**Kick-off: continuous-rotation servo, standard size**

Builders of small wheeled and tracked robots want a drive that bolts into a standard servo opening and plugs straight into a receiver, but turns without end. Kit makers and hobby shops will buy it from us as a component. We plan 200,000 a year, with a factory cost of USD 4.50 or less.

**Performance at 6 V**
- 54 rpm unloaded, 0.5 N m at stall, 0.17 N m running.
- At running torque it lifts 1 kg hung from the supplied arm, 15 mm or more from the axis.
- Supply 4.8 to 6 V, never above 1 A.
- Pulses of 1 to 2 ms at 50 Hz set speed and direction; 1.5 ms means stop. The user can correct the stop point without opening the case. With no pulses, no drive.

**Fit**
- Panel opening 42 x 21.5 mm; four fixings on 50.3 x 10 mm, with 4.5 mm holes for the usual rubber grommets.
- No more than 32 mm below the panel face and 24 mm above it, arm included.
- Output: the 25-tooth, 5.9 mm servo spline, so that wheels on the market fit.
- Lead of 250 mm or more with a three-way servo plug, 2.54 mm pitch, for 0.64 mm square pins.
- 50 g at most, lead included.

**Use**
- Indoors, 0 to 40 °C, with dust and carpet lint but no water.
- 100 hours at running torque.
- Robots drive into walls: a 30 s stall must do no harm.
- The lead survives a 10 N tug.
- A repairer can reach the gears with a screwdriver.

**Our means**
We have moulding, stamping, turning, gear cutting, die casting, coil winding, printing and electronics assembly in house, with our own toolroom. Regular suppliers cover small motors, bearings, fasteners, sintered parts, springs, cable sets and packaging. New tooling is acceptable at this volume; hand fitting is not.

# The design

## What the wheel asks of the shaft

One kilogram at the arm's outer hole, set at 16.8 mm, needs 9.8 N x 0.0168 m = 0.165 N m, so the running torque covers it. The hard case is a stall at 0.5 N m, when the robot meets a wall. Every tooth, pin and seat has to stand that; the pressure on the ABS seats has still to be worked out. A stall taken at that hole also pushes the shaft sideways, above the case, with 500 / 16.8 = 30 N.

## Fitting 198:1 into a case 20.7 mm wide

The opening allows a case of 41.3 x 20.7 mm. With 1.1 mm walls and draft, 17.85 mm is left at the narrowest point of the motor's room. A 17 x 17 mm brushed motor fits that width. It gives 3.4 mN m at stall, so 0.5 N m needs a ratio of 198 after losses. Its winding is for 12,000 rpm, which makes 61 rpm at the output before drag; 10,700 rpm would make just 54 and leave nothing for drag in the gears.

| Choice | Alternative | Why it loses |
|---|---|---|
| Motor upright, spur gears | Motor lying down, worm drive | At 40% efficiency: 3.4 mN m x 198 x 0.4 = 0.27 N m |
| Four stages | Three stages of 5.8:1 | A 52-tooth output wheel in this width has module 0.33, not 0.6, so tooth stress rises about 1.8 times |
| Plastic gears | Brass gears | The output gear, about 1.5 cm³, would weigh 13 g, not 2 g, and take the servo past 50 g; cutting also works against the cost aim |
| Output on ball bearings | Output in moulded bores | Wear spreads the gear centres, and the last mesh can spare only about 0.16 mm |
| Case in three parts | Deep can with a lid | The can needs a separate gear deck, which adds a fit between motor and gears |

The stages are 9:40, 9:40, 9:29 and 9:28. At 93% a stage, stall torque is 3.4 mN m x 198 x 0.93⁴ = 0.50 N m. There is no reserve.

## Two pins for three gears

The first and third gears share a middle pin; the second turns on an outer pin. The second wheel is 14.5 mm across, so its pin can move sideways by less than 2 mm. That always leaves it above the motor pinion. A hood on the deck therefore covers the pinion and carries the pin, and the second gear is hollow to nest over it.

The cover's two middle screws pass 8.0 mm from the middle pin. The third wheel, 13.6 mm across, clears the bare screws by 0.4 mm. At module 0.5 its radius would be 7.6 mm, and with the screw's 0.8 mm it would collide.

At stall the last mesh carries 0.5 N m / 8.4 mm = 60 N along the pitch circle, or 66 N across the tooth. It gets the coarsest module, 25° teeth and a 6 mm face. Estimated root stresses, still to be tested, reach 78 MPa on the third gear, so that one is glass-filled nylon. The acetal teeth stay below 65 MPa. Nylon runs on acetal at each plastic mesh.

The middle pin is 1.5 mm thick and spans 12.85 mm. Taking the last mesh alone, as a point load of 66 N, 66 x 7 x 5.85 / 12.85 = 210 N mm, and over 0.33 mm³ that is about 640 MPa. Mild steel would bend, so the pins are hardened dowels.

## Holding the centres

All lower seats are in one moulding, the middle case. The gear cover holds the upper ends. The dust lips at the seams have 0.15 mm of play a side, too much to set gears by. Two 1.6 mm dowels locate the cover instead, one in a round socket and one in a slot.

The bearings stand 18.85 mm apart with the output wheel midway. Each takes about 33 N from the teeth at stall. The side load adds 30 x 27.6 / 18.85 = 44 N at the upper one, 77 N in all. Bearings of this size have static ratings above 100 N. Their outer rings are pressed in and the shaft slides into the inner rings, so no fitting force crosses the balls.

The shaft is weakest at the spline, where the horn screw hollows it: 500 N mm / 27.5 mm³ = 18 MPa in shear, with 30 N x 7.2 mm / 13.8 mm³ = 16 MPa in bending from the side load. Together that is about half of what acetal stands, before the notches at the spline's roots. The model draws those with sharp corners, so their peak stress must be worked out, and the roots rounded if it is too high.

## Stop point, board and lead

A board under the motor takes the motor's terminals directly, without wires. A microcontroller compares each pulse with a trimmer and drives a four-transistor bridge. The trimmer faces a 3 mm hole in the end wall, so a small screwdriver reaches it. Nothing measures the shaft, so speed drops with load.

A 0.05 ohm resistor in the bridge's return, with a small amplifier, shows the microcontroller the motor's current, and takes less than 1% of the voltage. At 0.9 A the bridge goes off for the rest of that switching period, because a sudden reversal at full speed would otherwise draw nearly 1.6 A. More than 0.45 A for 30 s counts as a stall, since running torque needs only about 0.3 A. The drive then stays off until the pulse returns to stop.

The three wires leave through a soft grommet in the lower seam. Closing the case squeezes it round them.

## Pieces and processes

At 200,000 a year, moulds pay for themselves, and fits come from the tool, not from hand work.

| Piece | Material | Process | What it asks of the shape |
|---|---|---|---|
| Middle case | ABS | Injection moulding, one slide | 0.5° draft from the upper seam; slide for the trimmer hole |
| Gear cover | ABS | Injection moulding | Parting under the ears |
| Bottom cover | ABS | Injection moulding | Grommet notch open at the rim |
| First gear | PA6 | Injection moulding, three gates | Both tooth sets and bore pin in one mould half |
| Second gear | Acetal | Injection moulding, three gates | Same, with the hollow in the other half |
| Third gear | PA6-GF30 | Injection moulding, three gates | Same, with gates round the dish |
| Output gear | Acetal | Injection moulding | Cored shaft, thin web |
| Horn | PA6 | Injection moulding | Parting under the arms |
| Grommet | TPE | Injection moulding, one slide | Straight slot for the lead |
| Board | FR4 | Etched and reflowed | Corners cut away for the screw columns |
| Label, two stickers | PET | Die cutting | Plain rounded rectangles |

Bought: the motor with its brass pinion fitted, two pins, two ball bearings, trimmer, lead and plug, ten 1.6 x 14 case screws and one 2.6 x 8 horn screw. One case screw serves everywhere.

## Building and opening it

1. Press the lower bearing and both pins into the middle case, over an anvil.
2. Thread the lead through its grommet, solder motor, trimmer and lead to the board, and slide the unit in from below, with a dab of glue to hold the motor.
3. Seat the grommet, fit the bottom cover and drive four screws.
4. Drop in the first gear, second gear, output gear and third gear. Each overlapping wheel lies above the one before.
5. Grease the teeth, lower the cover with its bearing and drive six screws.
6. Trim the stop point, then fit labels, horn and horn screw.

For repair, the horn and six screws come off and the cover lifts by hand. Motor and board stay in place.

## Check against the brief

| Target | Verdict |
|---|---|
| 54 rpm | To be tested: 12,000 / 198 = 61 rpm before drag, so 54 rpm is kept if drag in the gears takes no more than 11% of the motor's stall torque, 0.37 mN m |
| 0.5 N m stall | To be tested; 0.50 N m only if each stage keeps 93% and the bridge loses nothing. Its resistor and transistors take the sum just below 0.5 N m, so the motor must have slightly more stall torque, within the 0.9 A limit |
| 0.17 N m running, 1 kg at 15 mm or more | Met by calculation: 0.165 N m at 16.8 mm |
| 4.8 to 6 V, 1 A | Met by calculation: 0.8 A at stall, and at most 0.9 A at a sudden reversal, where the board limits the motor's current; about 5 mA for the control comes on top. The wheel reverses a little later for it |
| Pulse control, no drive without pulses | To be tested with the control program |
| Stop point set from outside | Met: trimmer behind the end-wall hole |
| Panel opening | Met for panels up to about 2 mm thick, lead end first and tilted: the grommet's nose stands out, but from just above it to the far lower corner is 41.5 mm. Thicker panels are to be tested |
| Fixings, spline, plug | Met: 4.5 mm holes on 50.3 x 10 mm; 25 teeth on 5.9 mm; 2.54 mm pitch for 0.64 mm pins |
| 32 mm below, 24 mm above | Met: 28.7 and 20.9 mm |
| Lead 250 mm | Met: about 300 mm |
| 50 g | Met: 41 g |
| Dust, 0 to 40 °C | Missed so far at 40 °C: by estimate the weakest teeth have no margin left at stall, see the weak spot below. Dust is to be tested; lips at both seams, no seals. The trimmer hole is open to the board and motor; if lint gets in, it needs a cover, which isn't in the model yet |
| 100 hours | To be tested |
| 30 s stall | Missed so far: a wall met at full speed can strip a tooth, as told below. The heat is to be tested: 6 V x 0.8 A = 4.8 W, 144 J into a 17 g motor. There is no fuse, and a stall must end within a minute, so the board cuts the drive after 30 s. A stall at part drive that stays under 0.45 A isn't cut; it puts up to 0.45² x 7.5 ohm = 1.5 W into the motor and needs a test of its own |
| 10 N tug | To be tested |
| Gears within reach | Met: horn screw and six case screws |
| USD 4.50 | Not costed; supplier prices and our own piece costs must be added up before release. Moulded gears, a brushed motor with its pinion, and one case screw size serve it |

The weak spot is the teeth. Estimated margins at stall are only 1.1 to 1.7, and a jam at full speed can strip one. At 40 °C acetal and nylon lose more than a tenth of their strength, which uses up the lowest margin, so the gears concerned must be made stronger. Metal gears would cure that, at the price of mass and cost. Robots do drive into walls, so a jam at full speed has to be tested, and each gear that fails made of metal, with the servo still within 50 g and USD 4.50. The jam must then be tested again, since the next part takes the blow. With the centres 0.16 mm too wide, contact ratios are barely above 1, so the seat positions need close control.

The model that follows has no metal gears beyond the motor's pinion. I won't release it until it has gears that stand a stall at 40 °C and have passed the jam test.

design.py (build123d, millimetres) builds the pieces and their assembly, and ends with product, the parts list, where each made piece names the folder of its shop programs. Its other words: bodies: what moves as one, the first standing still; joins: how the copies of a body hold; joints: a tree, each at 0 in the pose drawn; holds_by: the pair that keeps a setting, or hand, or load; couples: gears, screws, belts and cables; cables: drawn only; order: each copy with the way it comes from, and how far; show: about six seconds of the product at work; yearly: how many are made in a year; spec: the ratings, loads, sizes and flows of such a product; drives: what moves each axis; tools: tool points with their payload; tolerances: datums, sizes and fits that matter, by piece. Part 1 of 2:

FILE: design.py
"""Standard-size continuous-rotation servo: motor, four spur stages and driver in a moulded three-part case."""

import math
from collections import namedtuple

from build123d import *


# Case. z is the height above the base; the output end is +y, the label end -y.
CASE_L, CASE_W, CASE_H = 41.3, 20.7, 40.2
CORNER_R, EDGE_R = 2, 0.3
DRAFT, STEP_DRAFT = 0.5, 3  # the case is widest at the upper seam
UPPER_SEAM, LOWER_SEAM = 28.7, 6.5
REVEAL = 0.1  # the seams stay open so far: the parts seat on their lips
WALL, TOP_WALL, FLOOR = 1.1, 1.2, 1.1
SKIRT, LIP_H, LIP_PLAY = 0.5, 0.5, 0.15  # a stepped lip at each seam keeps dust out and has room for the mouldings' scatter
UPPER_SEAT, LOWER_SEAT = UPPER_SEAM + LIP_H, LOWER_SEAM - LIP_H
CEILING = CASE_H - TOP_WALL
DECK_UNDER, DECK_TOP = 21, 22.2
LEAD_IN = 0.3  # chamfer on seats and spigots
SLOPE_Y, SLOPE_END_Z = -12.4, 35
SLOPE = math.degrees(math.atan2(CASE_H - SLOPE_END_Z, CASE_L / 2 + SLOPE_Y))
SLOPE_PLANE = Plane((0, SLOPE_Y, CASE_H), x_dir=(1, 0, 0), z_dir=(0, -math.sin(math.radians(SLOPE)), math.cos(math.radians(SLOPE))))
BOSS_D, BOSS_H, BOSS_EDGE_R, SHAFT_HOLE = 13.2, 2.2, 0.6, 6.6
RIB_W, RIB_H, RIB_END_Y, RIB_BOSS_D, FOOT_R = 2.8, 0.9, -11.1, 5.4, 0.4
NOTCH_X, NOTCH_Y, NOTCH_H, NOTCH_R = 5, 15.3, 1.4, 2  # the four lower corners make room for screw heads

# Ears: the mounting face of a standard-size servo, for rubber grommets
MOUNT_L, MOUNT_W, MOUNT_HOLE, MOUNT_SLOT = 50.3, 10, 4.5, 2.7
EAR_L, EAR_W, EAR_T, EAR_R, EAR_EDGE_R = 56, 19.6, 2.5, 0.8, 0.2
EAR_RIB_L, EAR_RIB_W, EAR_RIB_H = 50.2, 2, 0.7

# Case screws, thread-forming: six from above, and four from below
SCREW_D, SCREW_L, SCREW_HEAD_D, SCREW_HEAD_H = 1.6, 14, 3.04, 1.33
SCREW_X, SCREW_Y, MIDDLE_SCREW_Y = 7.9, 18.2, 0.7
RECESS_D, TOP_SCREW_Z, SLOPE_SCREW_Z = 3.2, 38.8, 34.6
SCREW_CLEAR, SCREW_PILOT, SCREW_GRIP, PILOT_SPARE = 1.75, 1.17, 4.2, 0.7
COLUMN_R, MIDDLE_COLUMN_R, COLLAR_D, COLLAR_T = 1.9, 1.5, 5, 0.8
CHANNEL_X, CHANNEL_W, CHANNEL_RIB_T, COLUMN_WEB_Z = 7.35, 2, 1, 18.5
CORNERS = [(sx * SCREW_X, sy * SCREW_Y) for sy in (1, -1) for sx in (-1, 1)]
TOP_SCREWS = [(sx * SCREW_X, y, z) for y, z in ((SCREW_Y, TOP_SCREW_Z), (MIDDLE_SCREW_Y, TOP_SCREW_Z), (-SCREW_Y, SLOPE_SCREW_Z)) for sx in (-1, 1)]

# Two moulded dowels alone set the gear cover on the case: one beside the output in a round socket, one across from it in a slot
DOWEL_D, DOWEL_H, DOWEL_PLAY, DOWEL_SLOT, DOWEL_WALL = 1.6, 1.8, 0.07, 0.4, 0.95
DOWEL_CORE_D, DOWEL_CORE_H = 1.3, 6  # their columns are cored out, above and below
ROUND_DOWEL, SLOT_DOWEL = (-8.4, 3.3), (8.4, -15.2)
DOWELS = [ROUND_DOWEL, SLOT_DOWEL]

# Gear train, 198:1. The shift is + on the pinion and - on the wheel; it, the addenda and the tip clearance are in modules. The backlash comes off the wheel.
# Long teeth keep every contact ratio over 1 with the centres 0.16 too wide, as a seat and two bores at their limits leave them; undercut pinion roots clear the wheels' tips.
# The last stage has stout 25 degree teeth: at stall its roots see 33 to 42 MPa before the notch, and 60 at most in it.
# The second stage shares the third's pins, 0.025 closer than its own centres; its backlash and the first's leave room for the nylon first gear to swell
Stage = namedtuple("Stage", "module pinion wheel pressure_angle shift pinion_addendum wheel_addendum clearance backlash")
STAGE_1 = Stage(0.3, 9, 40, 20, 0.45, 1.4, 0.75, 0.35, 0.09)
STAGE_2 = Stage(0.35, 9, 40, 20, 0.4, 1.3, 0.7, 0.3, 0.09)
STAGE_3 = Stage(0.45, 9, 29, 20, 0.4, 1.3, 0.65, 0.25, 0.07)
STAGE_4 = Stage(0.6, 9, 28, 25, 0.05, 1.1, 0.75, 0.25, 0.07)


def centres(stage):
    return stage.module * (stage.pinion + stage.wheel) / 2


def ratio(stage):
    return stage.wheel / stage.pinion


OUTPUT_Y = 10.35
MIDDLE_Y = OUTPUT_Y - centres(STAGE_4)
OUTER_Y = MIDDLE_Y - centres(STAGE_3)
MOTOR_Y = MIDDLE_Y - centres(STAGE_1)

# Gear pins, ISO 8734, and the heights at which the gears run
PIN_D, MIDDLE_PIN_L, OUTER_PIN_L, PIN_CHAMFER = 1.5, 18, 14, 0.2
PIN_PRESS, PIN_SLIP, GEAR_BORE, PIN_BOSS_D, BORE_LEAD_IN = 1.48, 1.53, 1.56, 3.2, 0.15
MIDDLE_PIN_Z, OUTER_PIN_Z = 21.5, 25.9
MIDDLE_PIN_TOP, OUTER_PIN_TOP = MIDDLE_PIN_Z + MIDDLE_PIN_L, OUTER_PIN_Z + OUTER_PIN_L
SOCKET_SPARE, SOCKET_SLOT = 0.25, 0.16
END_PLAY, WHEEL_GAP = 0.35, 0.6  # each gear floats by the first; wheels that overlap stand the second apart
PINION_Z, PINION_FACE = 22.9, 1.8
FIRST_Z, FIRST_FACE, FIRST_DISH_D, FIRST_DISH_H = 23.2, 1.1, 4.8, 0.3
SECOND_FACE, SECOND_RECESS_D, SECOND_RECESS_H, SECOND_WEB_D, SECOND_WEB_H = 2, 8.3, 1.4, 9.5, 2.5
SECOND_SKIRT_D, SECOND_SKIRT_H, SECOND_HUB_D, SECOND_HOLLOW_D, SECOND_HOLLOW_H = 6.2, 4.9, 5.5, 3.8, 3.7
THIRD_FACE, THIRD_DISH_D, THIRD_DISH_H = 3.3, 5.2, 1.4
OUTPUT_FACE = 6
SECOND_Z = FIRST_Z + FIRST_FACE + WHEEL_GAP
THIRD_Z = SECOND_Z + SECOND_FACE + WHEEL_GAP
FIRST_H, THIRD_PINION_FACE = THIRD_Z - FIRST_Z, OUTPUT_FACE + WHEEL_GAP
THIRD_H = THIRD_PINION_FACE + THIRD_FACE
SECOND_HUB_H, SECOND_H = THIRD_Z + OUTPUT_FACE - SECOND_Z, THIRD_Z + THIRD_H + END_PLAY - SECOND_Z
MIDDLE_BOSS_Z, OUTER_BOSS_Z = FIRST_Z + FIRST_DISH_H, SECOND_Z + SECOND_HOLLOW_H
MIDDLE_SOCKET_Z, OUTER_SOCKET_Z = THIRD_Z + THIRD_H - THIRD_DISH_H + END_PLAY, SECOND_Z + SECOND_H + END_PLAY
HOOD_D, HOOD_UNDER, HOOD_TOP, HOOD_TAPER, HOOD_CLEAR_R, HOOD_GAP = 7, 25, 25.9, 3.5, 6.55, 0.35  # carries the outer pin over the motor pinion

# Output shaft on two ball bearings (bore, outside, width). Each outer ring is pressed to a shoulder in its case part,
# and the shaft slides into both inner rings, so that no fitting force passes through the balls
UPPER_BEARING, LOWER_BEARING = (6, 10, 3), (5, 8, 2.5)  # MR106ZZ, MR85ZZ
RING_T, RING_GAP, RING_CHAMFER = 0.6, 0.1, 0.1
LOWER_BEARING_Z, UPPER_BEARING_Z = DECK_TOP - LOWER_BEARING[2], 38.3
BEARING_PRESS, BEARING_SLIP, UPPER_RELIEF, LOWER_RELIEF = 0.04, 0.04, 0.2, 0.5
OUTPUT_WEB, OUTPUT_RIM_D, OUTPUT_HUB_D, OUTPUT_CORE_D = 1.8, 12.2, 7.1, 2.4
OUTPUT_WHEEL_TOP, OUTPUT_SHOULDER = THIRD_Z + OUTPUT_FACE - LOWER_BEARING_Z, UPPER_BEARING_Z - END_PLAY - LOWER_BEARING_Z  # above the shaft's lower end
SPLINE_TEETH, SPLINE_D, SPLINE_ROOT_D, SPLINE_TOP = 25, 5.9, 5.3, 46.3  # the 25T servo spline
SPLINE_GRIP = 0.03  # the horn's socket is so much smaller: it pushes on with a thumb, and stays while its screw is started

# Horn
HORN_ANGLE, HORN_Z, HORN_TOP, HORN_T = -32, 42.8, 49.6, 2.2
HORN_SPAN, ARM_TIP_R, ARM_TIP_TAPER, ARM_ROOT_W, ARM_ROOT_R = 39.4, 2.4, 13, 8.6, 1.8
HORN_HUB_D, HORN_FLARE = 8.8, 1
HORN_HOLES, HORN_HOLE_START, HORN_HOLE_PITCH = (1.5, 1.5, 1.2, 1.2), 7.8, 3
HORN_REACH = HORN_HOLE_START + (len(HORN_HOLES) - 1) * HORN_HOLE_PITCH
HORN_SEAT_D, HORN_SEAT_Z, HORN_GROOVE_D, HORN_GROOVE_W, HORN_GROOVE_H = 5.8, 47.6, 9.4, 0.8, 0.5
HORN_SCREW_D, HORN_SCREW_L, HORN_SCREW_HEAD_D, HORN_SCREW_HEAD_H, HORN_SCREW_PITCH = 2.6, 8, 5.2, 1.3, 0.9
HORN_SCREW_CLEAR, HORN_SCREW_PILOT = 2.9, 2.05
GATE_RELIEF_D, GATE_RELIEF_H = 4.5, 0.4  # in the horn, over the gate mark on the shaft's end

# Motor and its pocket
MOTOR_D, MOTOR_L, MOTOR_CAN_T = 17, 17, 0.6
MOTOR_BOSS_D, MOTOR_BOSS_H, MOTOR_SHAFT_D = 5, 1.2, 1.5
MOTOR_PLAY, MOTOR_PILOT_PLAY, MOTOR_SHAFT_PLAY, PINION_GRIP = 0.06, 0.02, 0.02, 0.004
ARMATURE_D, ARMATURE_L, AIR_GAP = 11.4, 10, 0.3
TERMINAL_X, TERMINAL_W, TERMINAL_T, TERMINAL_L, TERMINAL_HOLE = 6, 1.2, 0.3, 1.8, 1.5
PEG_X, PEG_D, PEG_H = 5, 1.5, 1
CRADLE_T, CRADLE_H = 1, 8

# Board and trimmer
BOARD_T, BOARD_W, BOARD_FRONT, BOARD_REAR, BOARD_R = 0.8, 17.4, -18.6, 17.8, 0.6
BOARD_TOP = DECK_UNDER - MOTOR_L
BOARD_Z = BOARD_TOP - BOARD_T
BOARD_NOTCH_X, BOARD_NOTCH_Y, BOARD_BOSS_HOLE = 5.7, 16, 5.4
LEDGE_Y, LEDGE_X, LEDGE_T, BOARD_PLAY = 12.5, 7.9, 1, 0.2
WIRE_PAD_Y, WIRE_PAD_PITCH, WIRE_HOLE = 14.4, 2.4, 0.8
TRIMMER_Y, TRIMMER_AXIS_H, TRIMMER_W, TRIMMER_PITCH, TRIMMER_HOLE = 11, 6.3, 6.4, 2.5, 1
TRIMMER_BACK, TRIMMER_FRONT, TRIMMER_KNOB_D, TRIMMER_KNOB_T, TRIMMER_LEG_W, TRIMMER_LEG_T = 1.4, 0.8, 6, 1.3, 0.7, 0.3
TRIMMER_Z, ACCESS_D = BOARD_TOP + TRIMMER_AXIS_H, 3
TRIMMER_PINS = [(-TRIMMER_PITCH, 0), (0, -TRIMMER_PITCH), (TRIMMER_PITCH, 0)]

# Lead, grommet and plug
WIRE_D = 1.3
GROMMET_Z, GROMMET_NECK_W, GROMMET_RIM, GROMMET_FLANGE_T, GROMMET_NOSE_L = 5.2, 5.8, 0.6, 0.9, 2.2
GROMMET_NECK_H = 2 * (LOWER_SEAM + REVEAL - GROMMET_Z)
GROMMET_SQUEEZE = 0.3  # its neck is so much larger than the notch: closing the case squeezes the rubber round the lead by a sixth
PLUG_L, PLUG_W, PLUG_T, PLUG_PITCH, PLUG_CHAMFER = 14.3, 7.9, 2.6, 2.54, 0.6  # the JR servo plug, for 0.64 square pins
PLUG_CAVITY, PLUG_MOUTH, PLUG_NOSE, CONTACT_L, CONTACT_SOCKET_L = 1.8, 1, 1, 10.5, 5.5
PLUG_PLACE = Location((-14.5, 16.6, 21.7), (0, 0, 234))

# Label and stickers, left blank
FILM_T, FILM_R = 0.1, 0.5
LABEL_W, LABEL_H, LABEL_DOWN_SLOPE, LABEL_RECESS, LABEL_MARGIN = 10.8, 6.6, 4.9, 0.15, 0.15
STICKER_W, STICKER_H, STICKER_Z = 10.6, 10, 21
SEAL_W, SEAL_H, SEAL_Z = 11, 5.4, 6.9

ON_BASE = (Align.CENTER, Align.CENTER, Align.MIN)
FROM_TOP = (Align.CENTER, Align.CENTER, Align.MAX)


def level(z):
    return Plane.XY.offset(z)


def polar(radius, radians):
    return radius * math.cos(radians), radius * math.sin(radians)


def lean(z):
    """How far the draft has taken the case's wall in at this height."""
    return abs(z - UPPER_SEAM) * math.tan(math.radians(DRAFT))


def drafted(plan, start, end, angle=DRAFT):
    """A plan drawn from one height to another, narrowing by the draft."""
    with BuildPart() as body:
        extrude(level(start) * plan, amount=abs(end - start), dir=(0, 0, end - start))
        sides = [f for f in body.faces() if f.bounding_box().size.Z > 0.01]
        draft(sides, level(start), math.copysign(angle, end - start))
    return body.part


def case_plan(z, inset=0):
    """The case's outline at a height, or so far inside it."""
    step = lean(z) + inset
    with BuildSketch() as plan:
        RectangleRounded(CASE_W - 2 * step, CASE_L - 2 * step, CORNER_R - step)
    return plan.sketch


def room_plan(z, middle=None):
    """The room inside the walls at a seam, less the corner columns. In the gear room the dowels have columns too, and the middle screws a "column", or a "channel" that is open toward the gears."""
    reach = 2 * WALL
    with BuildSketch() as plan:
        add(case_plan(z, WALL))
        with GridLocations(2 * SCREW_X + reach, 2 * SCREW_Y + reach, 2, 2):
            RectangleRounded(2 * COLUMN_R + reach, 2 * COLUMN_R + reach, COLUMN_R, mode=Mode.SUBTRACT)
        if middle:
            for (x, y), slot in ((ROUND_DOWEL, 0), (SLOT_DOWEL, DOWEL_SLOT)):
                with Locations((x + math.copysign(reach / 2, x), y)):
                    SlotCenterToCenter(reach, DOWEL_D + slot + 2 * DOWEL_WALL, mode=Mode.SUBTRACT)
        with Locations((0, MIDDLE_SCREW_Y)):
            if middle == "column":
                with GridLocations(2 * SCREW_X + reach, 0, 2, 1):
                    SlotCenterToCenter(reach, 2 * MIDDLE_COLUMN_R, mode=Mode.SUBTRACT)
            if middle == "channel":
                with GridLocations(2 * (CHANNEL_X + reach), CHANNEL_W + CHANNEL_RIB_T, 2, 2):
                    RectangleRounded(2 * reach, CHANNEL_RIB_T, EDGE_R, mode=Mode.SUBTRACT)
    return plan.sketch


def notch_plan(grow=0):
    """The four corner notches of the base."""
    side = 10
    with BuildSketch() as plan:
        with GridLocations(2 * NOTCH_X + side, 2 * NOTCH_Y + side, 2, 2):
            RectangleRounded(side + 2 * grow, side + 2 * grow, NOTCH_R + grow)
    return plan.sketch


def gear_plan(stage, teeth, shift, addendum, dedendum, thinning=0):
    """An involute spur gear with fully rounded roots; a tooth points along +x."""
    pressure, step = math.radians(stage.pressure_angle), 2 * math.pi / teeth
    pitch_r = stage.module * teeth / 2
    base_r, tip_r, root_r = pitch_r * math.cos(pressure), pitch_r + stage.module * addendum, pitch_r - stage.module * dedendum

    def roll(r):
        return math.sqrt(max((r / base_r) ** 2 - 1, 0))

    def half(rolled):
        """Half the angle that the tooth takes up where its involute has rolled so far."""
        return (math.pi / 2 + 2 * shift * math.tan(pressure) - thinning / stage.module) / teeth + math.tan(pressure) - pressure - rolled + math.atan(rolled)

    def flank(rolled, turn=0, side=1):
        return polar(base_r * math.hypot(1, rolled), turn + side * half(rolled))

    # the root's round touches both flanks; where it lies under the base circle it undercuts them
    round_r = 0
    for _ in range(20):
        round_r = base_r * (step / 2 - half(roll(root_r + round_r)))
    foot, tip = max(roll(root_r + round_r) - round_r / base_r, 0), roll(tip_r)
    rolls = [foot + (tip - foot) * math.sqrt(k / 6) for k in range(7)]
    with BuildLine() as tooth:
        for side in (-1, 1):
            Spline(*[flank(rolled, side=side) for rolled in rolls])
        ThreePointArc(flank(tip, side=-1), (tip_r, 0), flank(tip))
        ThreePointArc(flank(foot), polar(root_r, step / 2), flank(foot, step, -1))
    with BuildSketch() as plan:
        add(Face(Wire([place * edge for place in PolarLocations(0, teeth).local_locations for edge in tooth.edges()])))
    return plan.sketch


def pinion_plan(stage):
    return gear_plan(stage, stage.pinion, stage.shift, stage.pinion_addendum, stage.wheel_addendum + stage.clearance)


def wheel_plan(stage):
    return gear_plan(stage, stage.wheel, -stage.shift, stage.wheel_addendum, stage.pinion_addendum + stage.clearance, stage.backlash)


def spline_plan(grip=0):
    """Straight-sided serrations, with a flat on each tip and in each root."""
    step, tip_r, root_r = 2 * math.pi / SPLINE_TEETH, (SPLINE_D - grip) / 2, (SPLINE_ROOT_D - grip) / 2
    tooth = ((root_r, -0.4), (tip_r, -0.1), (tip_r, 0.1), (root_r, 0.4))
    with BuildSketch() as plan:
        Polygon(*[polar(r, (k + part) * step) for k in range(SPLINE_TEETH) for r, part in tooth], align=None)
    return plan.sketch


def mouth(d, size=LEAD_IN, down=False, mode=Mode.SUBTRACT):
    """The lead-in of a hole that runs up (or down) from the present places."""
    if down:
        Cone(d / 2, d / 2 + size, size, align=FROM_TOP, mode=mode)
    else:
        Cone(d / 2 + size, d / 2, size, align=ON_BASE, mode=mode)


def cored_hole(d, depth, down=False, mode=Mode.SUBTRACT):
    """A hole that runs up (or down) from the present places, with draft: d is its width at the far end."""
    wide = d / 2 + depth * math.tan(math.radians(DRAFT + 0.1))
    if down:
        Cone(d / 2, wide, depth, align=FROM_TOP, mode=mode)
    else:
        Cone(wide, d / 2, depth, align=ON_BASE, mode=mode)


def cover_room():
    """The gear room under the cover, around its screw collars, pin bosses and bearing ring."""
    with BuildPart() as room:
        add(drafted(room_plan(UPPER_SEAM, "channel"), UPPER_SEAT, CEILING))
        split(bisect_by=SLOPE_PLANE.offset(-TOP_WALL), keep=Keep.BOTTOM)
        with Locations(*[(x, y, z - COLLAR_T) for x, y, z in TOP_SCREWS]):
            Cone(COLLAR_D / 2, COLLAR_D / 2 + 0.1, 5, align=ON_BASE, mode=Mode.SUBTRACT)
        with Locations((0, MIDDLE_Y, MIDDLE_SOCKET_Z), (0, OUTER_Y, OUTER_SOCKET_Z)):
            Cone(PIN_BOSS_D / 2 + 0.2, PIN_BOSS_D / 2 + 0.3, 3, align=ON_BASE, mode=Mode.SUBTRACT)
        with Locations((0, OUTPUT_Y, UPPER_BEARING_Z)):
            Cylinder(UPPER_BEARING[1] / 2 + TOP_WALL, 2, align=ON_BASE, mode=Mode.SUBTRACT)
    return room.part


def ears():
    """Both ears as one plate, each with two open holes and a rib."""
    with BuildPart() as plate:
        with BuildSketch(level(UPPER_SEAM)):
            RectangleRounded(EAR_W, EAR_L, EAR_R)
            with GridLocations(MOUNT_W, MOUNT_L, 2, 2):
                Circle(MOUNT_HOLE / 2, mode=Mode.SUBTRACT)
            with GridLocations(MOUNT_W, EAR_L, 2, 2):
                Rectangle(MOUNT_SLOT, EAR_L - MOUNT_L, mode=Mode.SUBTRACT)
        extrude(amount=EAR_T, taper=2 * DRAFT)
        fillet(plate.edges().group_by(Axis.Z)[-1], EAR_EDGE_R)
        with BuildSketch(level(UPPER_SEAM + EAR_T)):
            SlotOverall(EAR_RIB_L, EAR_RIB_W, rotation=90)
        extrude(amount=EAR_RIB_H, taper=10)
        fillet(plate.edges().group_by(Axis.Z)[-1], EDGE_R)
        fillet(plate.faces().filter_by(Plane.XY).sort_by(Axis.Z)[1].inner_wires().edges(), EDGE_R)
    return plate.part


def make_gear_cover():
    pocket_d, pocket_top = UPPER_BEARING[1] - BEARING_PRESS, UPPER_BEARING_Z + UPPER_BEARING[2]
    with BuildPart() as cover:
        add(drafted(case_plan(UPPER_SEAM), UPPER_SEAM, CASE_H))
        split(bisect_by=SLOPE_PLANE, keep=Keep.BOTTOM)
        fillet([e for e in cover.edges() if e.bounding_box().min.Z > UPPER_SEAM + 1], EDGE_R)
        add(ears())
        # the rib that backs the pin sockets, and the output boss, both blended into the top
        with BuildSketch(mode=Mode.PRIVATE) as rib:
            with Locations((0, (OUTPUT_Y + RIB_END_Y) / 2)):
                SlotOverall(OUTPUT_Y - RIB_END_Y, RIB_W, rotation=90)
            with Locations((0, MIDDLE_Y)):
                Circle(RIB_BOSS_D / 2)
            fillet(rib.vertices().filter_by(lambda v: abs(v.X) < RIB_W / 2 + 0.01 and abs(v.Y - MIDDLE_Y) < RIB_BOSS_D / 2), 1.5 * FOOT_R)
        add(drafted(rib.sketch, CASE_H, CASE_H + RIB_H, STEP_DRAFT))
        fillet(cover.edges().group_by(Axis.Z)[-1], EDGE_R)
        fillet(cover.faces().filter_by(Plane.XY).sort_by(Axis.Z)[-2].inner_wires().edges(), FOOT_R)
        with BuildSketch(Plane.XZ.offset(-OUTPUT_Y)) as boss:
            foot_r, top_r, sunk = BOSS_D / 2, BOSS_D / 2 - BOSS_H * math.tan(math.radians(STEP_DRAFT)), CASE_H - TOP_WALL
            Polygon((0, sunk), (foot_r + 2 * FOOT_R, sunk), (foot_r + 2 * FOOT_R, CASE_H), (foot_r, CASE_H), (top_r, CASE_H + BOSS_H), (0, CASE_H + BOSS_H), align=None)
            fillet(boss.vertices().sort_by_distance((foot_r, CASE_H))[0], FOOT_R)
            fillet(boss.vertices().sort_by_distance((top_r, CASE_H + BOSS_H))[0], BOSS_EDGE_R)
        revolve(axis=Axis((0, OUTPUT_Y, 0), (0, 0, 1)))
        # recess for the label
        with BuildSketch(SLOPE_PLANE.offset(-LABEL_RECESS)):
            with Locations((0, -LABEL_DOWN_SLOPE)):
                RectangleRounded(LABEL_W + 2 * LABEL_MARGIN, LABEL_H + 2 * LABEL_MARGIN, FILM_R + LABEL_MARGIN)
        extrude(amount=1, dir=(0, 0, 1), mode=Mode.SUBTRACT)
        # rebate for the lip, and the gear room
        with BuildSketch(level(UPPER_SEAM)):
            add(case_plan(UPPER_SEAM, SKIRT))
        extrude(amount=LIP_H, mode=Mode.SUBTRACT)
        add(cover_room(), mode=Mode.SUBTRACT)
        # bearing pocket, relieved so that only the outer ring bears
        with Locations((0, OUTPUT_Y, UPPER_BEARING_Z)):
            Cylinder(pocket_d / 2, pocket_top - UPPER_BEARING_Z, align=ON_BASE, mode=Mode.SUBTRACT)
            Cylinder(UPPER_BEARING[1] / 2 - RING_T, pocket_top + UPPER_RELIEF - UPPER_BEARING_Z, align=ON_BASE, mode=Mode.SUBTRACT)
            Cylinder(SHAFT_HOLE / 2, CASE_H + BOSS_H - UPPER_BEARING_Z, align=ON_BASE, mode=Mode.SUBTRACT)
            mouth(pocket_d)
        # blind sockets that draw in the pins' free ends and shut them in; the outer one is slotted inward, away from the side that the teeth press it to
        with Locations((0, MIDDLE_Y, MIDDLE_SOCKET_Z)):
            Cylinder(PIN_SLIP / 2, MIDDLE_PIN_TOP + SOCKET_SPARE - MIDDLE_SOCKET_Z, align=ON_BASE, mode=Mode.SUBTRACT)
            mouth(PIN_SLIP)
        with BuildSketch(level(OUTER_SOCKET_Z)):
            with Locations((0, OUTER_Y + SOCKET_SLOT / 2)):
                SlotCenterToCenter(SOCKET_SLOT, PIN_SLIP, rotation=90)
        extrude(amount=OUTER_PIN_TOP + SOCKET_SPARE - OUTER_SOCKET_Z, mode=Mode.SUBTRACT)
        with Locations((0, OUTER_Y + SOCKET_SLOT / 2, OUTER_SOCKET_Z)):
            mouth(PIN_SLIP - 2 * SOCKET_SLOT, LEAD_IN + SOCKET_SLOT)
        # socket and slot for the dowels
        with BuildSketch(level(UPPER_SEAT)):
            with Locations(ROUND_DOWEL):
                Circle((DOWEL_D + DOWEL_PLAY) / 2)
            with Locations(SLOT_DOWEL):
                SlotCenterToCenter(DOWEL_SLOT, DOWEL_D + DOWEL_PLAY, rotation=Vector(1, 0).get_signed_angle(Vector(SLOT_DOWEL) - Vector(ROUND_DOWEL), Vector(0, 0, 1)))
        extrude(amount=DOWEL_H + SOCKET_SPARE, mode=Mode.SUBTRACT)
        with Locations(*[(x, y, UPPER_SEAT) for x, y in DOWELS]):
            cored_hole(DOWEL_CORE_D, DOWEL_CORE_H)
        # screw holes
        with Locations(*TOP_SCREWS):
            Cone(RECESS_D / 2, RECESS_D / 2 + 0.05, 4, align=ON_BASE, mode=Mode.SUBTRACT)
        for x, y, z in TOP_SCREWS:
            with Locations((x, y, UPPER_SEAT)):
                cored_hole(SCREW_CLEAR, z - UPPER_SEAT)
    return cover.part


def hood_room():
    """The motor's pilot in the deck, and the room for its pinion under the hood."""
    pilot_r = (MOTOR_BOSS_D + MOTOR_PILOT_PLAY) / 2
    with BuildPart() as room:
        with BuildSketch(level(DECK_UNDER)):
            with Locations((0, MOTOR_Y)):
                Circle(pilot_r)
        extrude(amount=DECK_TOP - DECK_UNDER)
        extrude(room.faces().sort_by(Axis.Z)[-1], amount=HOOD_UNDER - DECK_TOP, taper=HOOD_TAPER)
    return room.part


def hood():
    """The hood over the motor pinion: open toward the first gear, nested in the second, with the boss of the outer pin on its roof."""
    with BuildPart() as part:
        with BuildSketch(level(DECK_TOP)):
            with Locations((0, MOTOR_Y)):
                Circle(HOOD_D / 2)
            with Locations((0, OUTER_Y)):
                Circle(SECOND_RECESS_D / 2 - HOOD_GAP, mode=Mode.INTERSECT)
            with Locations((0, MIDDLE_Y)):
                Circle(HOOD_CLEAR_R, mode=Mode.SUBTRACT)
        extrude(amount=HOOD_TOP - DECK_TOP, taper=2 * DRAFT)
        with BuildSketch(level(HOOD_TOP)):
            with Locations((0, OUTER_Y)):
                Circle(PIN_BOSS_D / 2)
        extrude(amount=OUTER_BOSS_Z - HOOD_TOP, taper=DRAFT)
    return part.part


def dowel_cores():
    """The cores under the dowels, each with a flat flush with the motor room's wall, so that they draw out past it."""
    with BuildPart() as cores:
        with Locations(*[(x, y, DECK_UNDER) for x, y in DOWELS]):
            cored_hole(DOWEL_CORE_D, DOWEL_CORE_H, mode=Mode.ADD)
        add(drafted(room_plan(LOWER_SEAM), LOWER_SEAT, UPPER_SEAT), mode=Mode.INTERSECT)
    return cores.part


def make_middle_case():
    pocket_d, cup_r = LOWER_BEARING[1] - BEARING_PRESS, LOWER_BEARING[1] / 2 + TOP_WALL
    motor_room = MOTOR_D + MOTOR_PLAY
    with BuildPart() as case:
        add(drafted(case_plan(UPPER_SEAM - REVEAL), UPPER_SEAM - REVEAL, LOWER_SEAM + REVEAL))
        # lips
        add(drafted(case_plan(UPPER_SEAM, SKIRT + LIP_PLAY), UPPER_SEAM - REVEAL, UPPER_SEAT, STEP_DRAFT))
        add(drafted(case_plan(LOWER_SEAM, SKIRT + LIP_PLAY), LOWER_SEAM + REVEAL, LOWER_SEAT, STEP_DRAFT))
        # gear well above the deck, motor room below it
        add(drafted(room_plan(UPPER_SEAM, "column"), UPPER_SEAT, DECK_TOP), mode=Mode.SUBTRACT)
        add(drafted(room_plan(LOWER_SEAM), LOWER_SEAT, DECK_UNDER), mode=Mode.SUBTRACT)
        # dowels
        with Locations(*[(x, y, UPPER_SEAT) for x, y in DOWELS]):
            Cylinder(DOWEL_D / 2, DOWEL_H, align=ON_BASE)
        chamfer(case.edges().group_by(Axis.Z)[-1], LEAD_IN)
        add(dowel_cores(), mode=Mode.SUBTRACT)
        # cup for the lower bearing, relieved so that only the outer ring bears
        with Locations((0, OUTPUT_Y, DECK_UNDER)):
            Cone(cup_r - 0.1, cup_r, DECK_UNDER - LOWER_BEARING_Z + LOWER_RELIEF + FLOOR, align=FROM_TOP)
        with Locations((0, OUTPUT_Y, DECK_TOP)):
            Cylinder(pocket_d / 2, LOWER_BEARING[2], align=FROM_TOP, mode=Mode.SUBTRACT)
            Cylinder(LOWER_BEARING[1] / 2 - RING_T, LOWER_BEARING[2] + LOWER_RELIEF, align=FROM_TOP, mode=Mode.SUBTRACT)
            mouth(pocket_d, down=True)
        # hood and pin seats
        add(hood())
        add(hood_room(), mode=Mode.SUBTRACT)
        with Locations((0, MOTOR_Y, DECK_UNDER)):
            mouth(MOTOR_BOSS_D + MOTOR_PILOT_PLAY)
        with Locations((0, MIDDLE_Y, DECK_TOP)):
            Cone(PIN_BOSS_D / 2 + 0.4, PIN_BOSS_D / 2 + 0.2, MIDDLE_BOSS_Z - DECK_TOP, align=ON_BASE)
        for y, top, seat in ((MIDDLE_Y, MIDDLE_BOSS_Z, MIDDLE_PIN_Z), (OUTER_Y, OUTER_BOSS_Z, OUTER_PIN_Z)):
            with Locations((0, y, top)):
                Cylinder(PIN_PRESS / 2, top - seat, align=FROM_TOP, mode=Mode.SUBTRACT)
                mouth(PIN_PRESS, BORE_LEAD_IN, down=True)
        # the motor's cradle, a cross wall and a rib, and the pegs that take its torque
        with BuildSketch(level(DECK_UNDER)):
            with Locations((0, MOTOR_Y + motor_room / 2)):
                Rectangle(CASE_W - WALL * 2, CRADLE_T + 0.1, align=(Align.CENTER, Align.MIN))
            with Locations((0, MOTOR_Y - motor_room / 2)):
                Rectangle(CRADLE_T + 0.1, CASE_L / 2 + MOTOR_Y - motor_room / 2 - WALL, align=(Align.CENTER, Align.MAX))
        extrude(amount=-CRADLE_H, taper=DRAFT)
        with Locations((0, MOTOR_Y, DECK_UNDER)), GridLocations(2 * PEG_X, 0, 2, 1):
            Cone(PEG_D / 2 - 0.1, PEG_D / 2, PEG_H, align=FROM_TOP)
        # two fingers stop the board from lifting off its ledges
        with BuildSketch(level(DECK_UNDER)):
            with Locations((0, LEDGE_Y)), GridLocations(2 * (LEDGE_X + 0.7), 0, 2, 1):
                Rectangle(2 * LEDGE_T, LEDGE_T + 0.3)
        extrude(amount=LOWER_SEAT - DECK_UNDER, taper=DRAFT)
        with BuildSketch(level(LOWER_SEAT)):
            with Locations((0, LEDGE_Y)), GridLocations(2 * LEDGE_X + LEDGE_T - 0.2, 0, 2, 1):
                Rectangle(LEDGE_T, LEDGE_T)
        extrude(amount=BOARD_TOP + BOARD_PLAY - LOWER_SEAT, taper=DRAFT)
        # pilot holes, relieved so that all screws grip over the same length
        for x, y, z in TOP_SCREWS:
            with Locations((x, y, UPPER_SEAT)):
                cored_hole(SCREW_PILOT, UPPER_SEAT - (z - SCREW_L - PILOT_SPARE if y == MIDDLE_SCREW_Y else COLUMN_WEB_Z + WALL), down=True)
                cored_hole(SCREW_CLEAR, UPPER_SEAT - z + SCREW_L - SCREW_GRIP, down=True)
        with Locations(*[(x, y, LOWER_SEAT) for x, y in CORNERS]):
            cored_hole(SCREW_PILOT, COLUMN_WEB_Z - LOWER_SEAT)
            cored_hole(SCREW_CLEAR, NOTCH_H + SCREW_L - SCREW_GRIP - LOWER_SEAT)
        # gap in the lip for the grommet, and the hole for the trimming screwdriver
        with Locations((0, CASE_L / 2, LOWER_SEAM + REVEAL)):
            Box(GROMMET_NECK_W + 2 * GROMMET_RIM + 0.4, 4 * WALL, 2 * LIP_H, align=FROM_TOP, mode=Mode.SUBTRACT)
        with BuildSketch(Plane.XZ.offset(-CASE_L / 2)):
            with Locations((0, TRIMMER_Z)):
                Circle(ACCESS_D / 2)
        extrude(amount=2 * WALL, mode=Mode.SUBTRACT)
    return case.part


def bottom_room():
    """The room under the board, around the corner steps and the board's ledges."""
    with BuildPart() as room:
        add(drafted(room_plan(LOWER_SEAM), LOWER_SEAT, FLOOR))
        with BuildSketch(level(FLOOR)):
            add(notch_plan(FLOOR))
        extrude(amount=NOTCH_H, taper=STEP_DRAFT, mode=Mode.SUBTRACT)
        # under the motor the ledges only catch the board, since the motor's length sets its height there
        for y, top in ((LEDGE_Y, BOARD_Z), (-LEDGE_Y, BOARD_Z - BOARD_PLAY)):
            with BuildSketch(level(FLOOR)):
                with Locations((0, y)), GridLocations(2 * (LEDGE_X + LEDGE_T), 0, 2, 1):
                    Rectangle(2 * LEDGE_T, LEDGE_T)
            extrude(amount=top - FLOOR, taper=DRAFT, mode=Mode.SUBTRACT)
    return room.part


def make_bottom_cover():
    with BuildPart() as cover:
        add(drafted(case_plan(LOWER_SEAM), LOWER_SEAM, 0))
        fillet(cover.edges().group_by(Axis.Z)[0], EDGE_R)
        with BuildSketch():
            add(notch_plan())
        extrude(amount=NOTCH_H, taper=STEP_DRAFT, mode=Mode.SUBTRACT)
        # rebate for the lip, the room and the screw holes
        with BuildSketch(level(LOWER_SEAT)):
            add(case_plan(LOWER_SEAM, SKIRT))
        extrude(amount=LIP_H, mode=Mode.SUBTRACT)
        add(bottom_room(), mode=Mode.SUBTRACT)
        with Locations(*[(x, y, LOWER_SEAT) for x, y in CORNERS]):
            cored_hole(SCREW_CLEAR, LOWER_SEAT - NOTCH_H, down=True)
        # notch for the grommet
        with BuildSketch(Plane.XZ.offset(-CASE_L / 2)):
            with Locations((0, GROMMET_Z + GROMMET_NECK_H / 2)):
                RectangleRounded(GROMMET_NECK_W, 2 * GROMMET_NECK_H, EDGE_R)
        extrude(amount=2 * WALL, mode=Mode.SUBTRACT)
    return cover.part


def make_horn():
    plate_z, tip_x, taper, root = HORN_TOP - HORN_T - HORN_Z, HORN_SPAN / 2 - ARM_TIP_R, math.radians(ARM_TIP_TAPER), ARM_ROOT_W / 2
    tip = (tip_x + ARM_TIP_R * math.sin(taper), ARM_TIP_R * math.cos(taper))
    with BuildSketch() as arm:
        with BuildLine():
            TangentArc(tip, (root, root), tangent=(-math.cos(taper), math.sin(taper)))
            Line((root, root), (0, 0))
            mirror(about=Plane.XZ)
            ThreePointArc(tip, (HORN_SPAN / 2, 0), (tip[0], -tip[1]))
        make_face()
    with BuildPart() as horn:
        with BuildSketch(level(plate_z)) as star:
            with PolarLocations(0, 4):
                add(arm.sketch)
            fillet(star.vertices().sort_by_distance((0, 0, 0))[:4], ARM_ROOT_R)
        extrude(amount=HORN_T)
        fillet(horn.edges().group_by(Axis.Z)[-1], EDGE_R)
        with BuildSketch(Plane.XZ):
            Polygon((0, 0), (HORN_HUB_D / 2 - 0.1, 0), (HORN_HUB_D / 2, plate_z - HORN_FLARE), (HORN_HUB_D / 2 + HORN_FLARE, plate_z), (0, plate_z), align=None)
        revolve(axis=Axis.Z)
        # splined socket
        with BuildSketch():
            add(spline_plan(SPLINE_GRIP))
        extrude(amount=SPLINE_TOP - HORN_Z, mode=Mode.SUBTRACT)
        Cylinder(GATE_RELIEF_D / 2, SPLINE_TOP - HORN_Z + GATE_RELIEF_H, align=ON_BASE, mode=Mode.SUBTRACT)
        mouth(SPLINE_ROOT_D, 0.5)
        with Locations((0, 0, HORN_TOP - HORN_Z)):
            CounterBoreHole(HORN_SCREW_CLEAR / 2, HORN_SEAT_D / 2, HORN_TOP - HORN_SEAT_Z)
            for k, d in enumerate(HORN_HOLES):
                with PolarLocations(HORN_HOLE_START + k * HORN_HOLE_PITCH, 4):
                    Hole(d / 2)
        with BuildSketch(level(HORN_TOP - HORN_Z)):
            Circle(HORN_GROOVE_D / 2)
            Circle(HORN_GROOVE_D / 2 - HORN_GROOVE_W, mode=Mode.SUBTRACT)
        extrude(amount=-HORN_GROOVE_H, mode=Mode.SUBTRACT)
    return horn.part


def make_output_gear():
    """Wheel, shaft and spline in one; z = 0 is the shaft's lower end, level with the lower bearing's underside."""
    wheel_z, top, seat_top = OUTPUT_WHEEL_TOP - OUTPUT_FACE, SPLINE_TOP - LOWER_BEARING_Z, UPPER_BEARING_Z + UPPER_BEARING[2] - LOWER_BEARING_Z
    stub_r, seat_r, hub_r, rim_r = (LOWER_BEARING[0] - BEARING_SLIP) / 2, (UPPER_BEARING[0] - BEARING_SLIP) / 2, OUTPUT_HUB_D / 2, OUTPUT_RIM_D / 2
    stub_l, groove = LOWER_BEARING[2], (OUTPUT_FACE - OUTPUT_WEB) / 2
    with BuildPart() as gear:
        with BuildSketch(level(seat_top)):
            add(spline_plan())
        extrude(amount=top - seat_top)
        with BuildSketch(Plane.XZ):
            Polygon((SPLINE_ROOT_D / 2 - 0.1, top), (SPLINE_D / 2 + 0.1, top - 0.5), (SPLINE_D / 2 + 0.1, top), align=None)
        revolve(axis=Axis.Z, mode=Mode.SUBTRACT)
        # wheel, and the shaft with a journal and a shoulder for each inner ring
        with BuildSketch(level(wheel_z)):
            add(wheel_plan(STAGE_4))
        extrude(amount=OUTPUT_FACE)
        with BuildSketch(Plane.XZ):
            Polygon((0, 0), (stub_r - LEAD_IN, 0), (stub_r, LEAD_IN), (stub_r, stub_l), (stub_r + RING_T, stub_l), (hub_r, wheel_z), (hub_r + 0.05, OUTPUT_WHEEL_TOP),
                    (hub_r, OUTPUT_SHOULDER), (seat_r, OUTPUT_SHOULDER), (seat_r, seat_top - END_PLAY), (SPLINE_D / 2 + 0.01, seat_top), (0, seat_top), align=None)
        revolve(axis=Axis.Z)
        # cored: a ring each side of the web, and the shaft from below
        with BuildSketch(Plane.XZ) as rings:
            for face, inward in ((wheel_z, groove), (OUTPUT_WHEEL_TOP, -groove)):
                with BuildLine():
                    Polyline((hub_r + 0.15, face), (rim_r + 0.1, face), (rim_r, face + inward), (hub_r + 0.25, face + inward), close=True)
                make_face()
            fillet(rings.vertices().filter_by_position(Axis.Y, wheel_z + 1, OUTPUT_WHEEL_TOP - 1), 2 * EDGE_R)
            Polygon((0, 0), (OUTPUT_CORE_D / 2 + 0.2, 0), (OUTPUT_CORE_D / 2, OUTPUT_SHOULDER - 1), (0, OUTPUT_SHOULDER - 1), align=None)
        revolve(axis=Axis.Z, mode=Mode.SUBTRACT)
        with Locations((0, 0, top)):
            Cylinder(HORN_SCREW_PILOT / 2, SPLINE_TOP - HORN_SEAT_Z + HORN_SCREW_L + PILOT_SPARE, align=FROM_TOP, mode=Mode.SUBTRACT)
            mouth(HORN_SCREW_PILOT, down=True)
    return gear.part


def make_first_gear():
    with BuildPart() as gear:
        with BuildSketch():
            add(wheel_plan(STAGE_1))
        extrude(amount=FIRST_FACE)
        with BuildSketch(level(FIRST_FACE)):
            add(pinion_plan(STAGE_2))
        extrude(amount=FIRST_H - FIRST_FACE)
        Cone(FIRST_DISH_D / 2, FIRST_DISH_D / 2 - FIRST_DISH_H, FIRST_DISH_H, align=ON_BASE, mode=Mode.SUBTRACT)
        Cylinder(GEAR_BORE / 2, FIRST_H, align=ON_BASE, mode=Mode.SUBTRACT)
        with Locations((0, 0, FIRST_DISH_H)):
            mouth(GEAR_BORE)
    return gear.part


def make_second_gear():
    web_r, skirt_r, hub_r = SECOND_WEB_D / 2, SECOND_SKIRT_D / 2, SECOND_HUB_D / 2
    with BuildPart() as gear:
        with BuildSketch():
            add(wheel_plan(STAGE_2))
        extrude(amount=SECOND_FACE)
        with BuildSketch(Plane.XZ):
            Polygon((0, SECOND_FACE), (web_r, SECOND_FACE), (web_r - 0.1, SECOND_WEB_H), (skirt_r + 0.1, SECOND_WEB_H), (skirt_r, SECOND_SKIRT_H - 0.4),
                    (hub_r, SECOND_SKIRT_H), (hub_r - 0.05, SECOND_HUB_H), (0, SECOND_HUB_H), align=None)
        revolve(axis=Axis.Z)
        with BuildSketch(level(SECOND_HUB_H)):
            add(pinion_plan(STAGE_3))
        extrude(amount=SECOND_H - SECOND_HUB_H)
        # hollow over the hood and the pin's boss
        Cone(SECOND_RECESS_D / 2 + 0.05, SECOND_RECESS_D / 2, SECOND_RECESS_H, align=ON_BASE, mode=Mode.SUBTRACT)
        Cone(SECOND_HOLLOW_D / 2 + 0.1, SECOND_HOLLOW_D / 2, SECOND_HOLLOW_H, align=ON_BASE, mode=Mode.SUBTRACT)
        Cylinder(GEAR_BORE / 2, SECOND_H, align=ON_BASE, mode=Mode.SUBTRACT)
        with Locations((0, 0, SECOND_HOLLOW_H)):
            mouth(GEAR_BORE)
    return gear.part


def make_third_gear():
    with BuildPart() as gear:
        with BuildSketch():
            add(pinion_plan(STAGE_4))
        extrude(amount=THIRD_PINION_FACE)
        with BuildSketch(level(THIRD_PINION_FACE)):
            add(wheel_plan(STAGE_3))
        extrude(amount=THIRD_FACE)
        with Locations((0, 0, THIRD_H)):
            Cone(THIRD_DISH_D / 2 - 0.1, THIRD_DISH_D / 2, THIRD_DISH_H, align=FROM_TOP, mode=Mode.SUBTRACT)
        Cylinder(GEAR_BORE / 2, THIRD_H, align=ON_BASE, mode=Mode.SUBTRACT)
        mouth(GEAR_BORE)
    return gear.part


def make_grommet():
    """The lead runs along z, outward; z = 0 is the inside of the case's wall."""
    flange_w, flange_h = GROMMET_NECK_W + 2 * GROMMET_RIM, GROMMET_NECK_H + 2 * GROMMET_RIM
    with BuildPart() as grommet:
        with BuildSketch():
            RectangleRounded(flange_w, flange_h, GROMMET_RIM)
        extrude(amount=-GROMMET_FLANGE_T)
        with BuildSketch():
            RectangleRounded(GROMMET_NECK_W + GROMMET_SQUEEZE, GROMMET_NECK_H + GROMMET_SQUEEZE, EDGE_R)
        extrude(amount=WALL + 0.1)
        with BuildSketch(level(WALL + 0.1)):
            RectangleRounded(flange_w, flange_h, 2 * GROMMET_RIM)
        extrude(amount=GROMMET_NOSE_L, taper=12)
        with BuildSketch():
            SlotOverall(3 * WIRE_D, WIRE_D)
        extrude(amount=WALL + GROMMET_NOSE_L + 1, both=True, mode=Mode.SUBTRACT)
    return grommet.part


def board_plan():
    """The board's edge: corners cut away for the screw columns."""
    with BuildSketch() as plan:
        with Locations((0, (BOARD_FRONT + BOARD_REAR) / 2)):
            Rectangle(BOARD_W, BOARD_REAR - BOARD_FRONT)
        with GridLocations(2 * BOARD_NOTCH_X + 5, 2 * BOARD_NOTCH_Y + 5, 2, 2):
            Rectangle(5, 5, mode=Mode.SUBTRACT)
        fillet(plan.vertices(), BOARD_R)
    return plan.sketch


def make_driver_board():
    with BuildPart() as board:
        with BuildSketch():
            add(board_plan())
            with Locations((0, MOTOR_Y)):
                Circle(BOARD_BOSS_HOLE / 2, mode=Mode.SUBTRACT)
                with GridLocations(2 * TERMINAL_X, 0, 2, 1):
                    Circle(TERMINAL_HOLE / 2, mode=Mode.SUBTRACT)
            with Locations((0, TRIMMER_Y)), Locations(*TRIMMER_PINS):
                Circle(TRIMMER_HOLE / 2, mode=Mode.SUBTRACT)
            with Locations((0, WIRE_PAD_Y)), GridLocations(WIRE_PAD_PITCH, 0, 3, 1):
                Circle(WIRE_HOLE / 2, mode=Mode.SUBTRACT)
        extrude(amount=BOARD_T)
    return board.part


def film(width, height):
    with BuildPart() as piece:
        with BuildSketch():
            RectangleRounded(width, height, FILM_R)
        extrude(amount=FILM_T)
    return piece.part


def make_label():
    return film(LABEL_W, LABEL_H)


def make_inspection_sticker():
    return film(STICKER_W, STICKER_H)


def make_warranty_sticker():
    return film(SEAL_W, SEAL_H)


# Bought parts


def make_motor_can():
    """Can, two magnets, end cap and terminals; z = 0 is the front face."""
    inside_r, room_l = MOTOR_D / 2 - MOTOR_CAN_T, MOTOR_L - MOTOR_CAN_T - 1
    with BuildPart() as can:
        Cylinder(MOTOR_D / 2, MOTOR_L, align=FROM_TOP)
        fillet(can.edges().sort_by(Axis.Z)[-1], 0.6)
        with Locations((0, 0, -MOTOR_L / 2)):
            Cylinder(MOTOR_BOSS_D / 2, MOTOR_L + 2 * MOTOR_BOSS_H)
        with Locations((0, 0, -MOTOR_CAN_T)):
            Cylinder(inside_r, room_l, align=FROM_TOP, mode=Mode.SUBTRACT)
        with BuildSketch(level(-2)):
            Circle(inside_r)
            Circle(ARMATURE_D / 2 + AIR_GAP, mode=Mode.SUBTRACT)
            Rectangle(MOTOR_D, 4, mode=Mode.SUBTRACT)
        extrude(amount=-ARMATURE_L - 1)
        Cylinder((MOTOR_SHAFT_D + MOTOR_SHAFT_PLAY) / 2, 3 * MOTOR_L, mode=Mode.SUBTRACT)
        with GridLocations(2 * PEG_X, 0, 2, 1):
            Cylinder((PEG_D + MOTOR_PLAY) / 2, 2 * PEG_H, mode=Mode.SUBTRACT)
        with Locations((0, 0, -MOTOR_L)), GridLocations(2 * TERMINAL_X, 0, 2, 1):
            Box(TERMINAL_T, TERMINAL_W, TERMINAL_L, align=FROM_TOP)
    return can.part


def make_motor_rotor():
    """Shaft, three-pole armature, commutator and thrust collars."""
    with BuildPart() as rotor:
        with BuildSketch(level(-2.5)):
            Circle(ARMATURE_D / 2)
            with PolarLocations(ARMATURE_D / 2, 3):
                Rectangle(5, 1.2, mode=Mode.SUBTRACT)
        extrude(amount=-ARMATURE_L)
        with Locations((0, 0, -MOTOR_CAN_T - 0.1)):
            Cylinder(1.6, MOTOR_L - MOTOR_CAN_T - 1.2, align=FROM_TOP)
        with Locations((0, 0, PINION_Z + PINION_FACE - DECK_UNDER)):
            Cylinder(MOTOR_SHAFT_D / 2, PINION_Z + PINION_FACE - DECK_UNDER + MOTOR_L + MOTOR_BOSS_H, align=FROM_TOP)
        chamfer(rotor.edges().sort_by(Axis.Z)[-1], PIN_CHAMFER)
    return rotor.part


def make_motor_pinion():
    """It comes on the motor's shaft, flush with the end; the fit keeps the brass under its yield."""
    with BuildPart() as pinion:
        with BuildSketch():
            add(pinion_plan(STAGE_1))
            Circle((MOTOR_SHAFT_D - PINION_GRIP) / 2, mode=Mode.SUBTRACT)
        extrude(amount=PINION_FACE)
    return pinion.part


def ring(bore, outside, width):
    with BuildPart() as part:
        with BuildSketch():
            Circle(outside / 2)
            Circle(bore / 2, mode=Mode.SUBTRACT)
        extrude(amount=width)
        chamfer(part.edges().filter_by(GeomType.CIRCLE), RING_CHAMFER)
    return part.part


def make_inner_ring(bearing):
    return ring(bearing[0], bearing[0] + 2 * RING_T, bearing[2])


def make_outer_ring(bearing):
    # balls, cage and shields are one with this ring
    return ring(bearing[0] + 2 * (RING_T + RING_GAP), bearing[1], bearing[2])


def make_pin(length):
    with BuildPart() as pin:
        Cylinder(PIN_D / 2, length, align=ON_BASE)
        chamfer(pin.edges().filter_by(GeomType.CIRCLE), PIN_CHAMFER)
    return pin.part


def tapping_screw(d, length, head_d, head_h):
    """Pan head with a cross recess; z = 0 is the face that bears."""
    with BuildPart() as screw:
        with BuildSketch(Plane.XZ):
            Polygon((0, -length), (0.1 * d, -length), (d / 2, 0.8 * d - length), (d / 2, 0), (head_d / 2, 0), (head_d / 2, head_h), (0, head_h), align=None)
        revolve(axis=Axis.Z)
        fillet(screw.edges().filter_by(GeomType.CIRCLE).sort_by(Axis.Z)[-1], 0.5 * head_h)
        with BuildSketch(Plane.XZ):
            Polygon((-0.3 * head_d, head_h), (-0.1 * head_d, 0.3 * head_h), (0.1 * head_d, 0.3 * head_h), (0.3 * head_d, head_h), align=None)
        slot = extrude(amount=0.07 * head_d, both=True, mode=Mode.PRIVATE)
        with PolarLocations(0, 2, angular_range=180):
            add(slot, mode=Mode.SUBTRACT)
    return screw.part


def make_case_screw():
    return tapping_screw(SCREW_D, SCREW_L, SCREW_HEAD_D, SCREW_HEAD_H)


def make_horn_screw():
    return tapping_screw(HORN_SCREW_D, HORN_SCREW_L, HORN_SCREW_HEAD_D, HORN_SCREW_HEAD_H)

def make_trimmer_body():
    """RM-063 pattern: it stands on three legs and faces +y; z = 0 is the top of the board."""
    low = TRIMMER_AXIS_H - TRIMMER_W / 2
    with BuildPart() as body:
        with BuildSketch(Plane.XZ.offset(-TRIMMER_FRONT)):
            with Locations((0, TRIMMER_AXIS_H)):
                RectangleRounded(TRIMMER_W, TRIMMER_W, 0.5)
                Circle(1.02, mode=Mode.SUBTRACT)
        extrude(amount=TRIMMER_FRONT + TRIMMER_BACK)
        with Locations(*[(x, y, low + TRIMMER_LEG_T) for x, y in TRIMMER_PINS]):
            Box(2 * TRIMMER_LEG_W, TRIMMER_LEG_T, low + TRIMMER_LEG_T, align=FROM_TOP)
            Box(TRIMMER_LEG_W, TRIMMER_LEG_T, low + TRIMMER_LEG_T + BOARD_T + 0.8, align=FROM_TOP)
        with Locations((0, -TRIMMER_PITCH, low)):
            Box(2 * TRIMMER_LEG_W, TRIMMER_PITCH, TRIMMER_LEG_T, align=(Align.CENTER, Align.MIN, Align.MIN))
    return body.part


def make_trimmer_rotor():
    """Its axis is z; z = 0 is the body's front."""
    with BuildPart() as rotor:
        Cylinder(TRIMMER_KNOB_D / 2, TRIMMER_KNOB_T, align=ON_BASE)
        Cylinder(1, TRIMMER_FRONT + TRIMMER_BACK, align=FROM_TOP)
        with Locations((0, 0, -TRIMMER_FRONT - TRIMMER_BACK)):
            Cylinder(1.5, 0.3, align=FROM_TOP)
        with Locations((0, 0, TRIMMER_KNOB_T)):
            Box(3.5, 0.7, 0.9, align=FROM_TOP, mode=Mode.SUBTRACT)
    return rotor.part


def make_plug_housing():
    """The wires enter at x = 0, one above the other."""
    with BuildPart() as plug:
        with BuildSketch(Plane.YZ) as section:
            Rectangle(PLUG_T, PLUG_W)
            chamfer(section.vertices().group_by(Axis.X)[-1], PLUG_CHAMFER)
        extrude(amount=PLUG_L)
        for size, length in ((PLUG_CAVITY, PLUG_L - PLUG_NOSE), (PLUG_MOUTH, PLUG_L)):
            with BuildSketch(Plane.YZ):
                with GridLocations(0, PLUG_PITCH, 1, 3):
                    Rectangle(size, size)
            extrude(amount=length, mode=Mode.SUBTRACT)
        # a window and a latch tongue over each contact
        with BuildSketch(Plane.XZ):
            with Locations((8.5, 0)), GridLocations(0, PLUG_PITCH, 1, 3):
                Rectangle(4, PLUG_CAVITY)
                Rectangle(2, 1.1, align=(Align.MAX, Align.CENTER), mode=Mode.SUBTRACT)
        extrude(amount=PLUG_T, mode=Mode.SUBTRACT)
    return plug.part


def make_plug_contact():
    """Crimp barrel at x = 0, box socket in front."""
    with BuildPart() as contact:
        with BuildSketch(Plane.YZ):
            Circle(PLUG_CAVITY / 2 - 0.05)
            Circle(WIRE_D / 2, mode=Mode.SUBTRACT)
        extrude(amount=CONTACT_L - CONTACT_SOCKET_L)
        with BuildSketch(Plane.YZ.offset(CONTACT_L - CONTACT_SOCKET_L)):
            Rectangle(PLUG_CAVITY, PLUG_CAVITY)
            Rectangle(0.7, 0.7, mode=Mode.SUBTRACT)
        extrude(amount=CONTACT_SOCKET_L)
    return contact.part


def meshed(angle, teeth, mate_teeth):
    """The angle of a gear that stands at -y of one whose tooth points along angle."""
    return 90 + 180 / mate_teeth - (angle + 90) * teeth / mate_teeth


def meshed_back(angle, teeth, mate_teeth):
    """The same for a gear that stands at +y."""
    return meshed(angle + 180, teeth, mate_teeth) + 180


def on_end_wall(z):
    """The place of a sticker on the end wall under the label."""
    return Location((0, lean(z) - CASE_L / 2, z), (90 + DRAFT, 0, 0))


THIRD_ANGLE = meshed(HORN_ANGLE, STAGE_4.wheel, STAGE_4.pinion)
SECOND_ANGLE = meshed(THIRD_ANGLE, STAGE_3.wheel, STAGE_3.pinion)
FIRST_ANGLE = meshed_back(SECOND_ANGLE, STAGE_2.wheel, STAGE_2.pinion)
PINION_ANGLE = meshed(FIRST_ANGLE, STAGE_1.wheel, STAGE_1.pinion)
GROMMET_Y = CASE_L / 2 - lean(LOWER_SEAM) - WALL - 0.05
GROMMET_END_Y = GROMMET_Y + WALL + 0.1 + GROMMET_NOSE_L
CONTACT_X = PLUG_L - PLUG_NOSE - CONTACT_L

# The middle wire of the flat lead, 300 long: out of the grommet, then wound twice round the case for packing.
# The web that joins the three wires into a ribbon is left out
LEAD_WAY = [
    (-1.4, 26.4, 5.4), (-6.2, 27.6, 6.4), (-11, 22.6, 9),
    (-12.4, 14, 10.7), (-12.6, 0, 11.8), (-12.4, -13, 12.9), (-10.3, -20.5, 13.5), (-4.8, -22.5, 13.2),
    (4.8, -22.5, 12.8), (10.3, -20.5, 12.9), (12.4, -13, 13.2), (12.4, 0, 13.8), (12, 13, 14.5), (10.3, 20.5, 15.2), (4.8, 22.4, 15.8),
    (-4.8, 22.4, 16.2), (-10.5, 20.5, 15.9), (-13.6, 12, 15), (-14.6, -2, 15.1), (-14.2, -14, 15.6), (-11.3, -21.4, 16.1), (-4.8, -23.8, 15.7),
    (4.8, -23.8, 15.4), (11.3, -21.4, 15.6), (13.8, -13, 16), (13.8, 0, 17), (13, 13, 18.8), (10.5, 20.8, 20.2), (4, 23, 21),
    (-4, 23, 21.6), (-10.4, 21.2, 21.7),
]
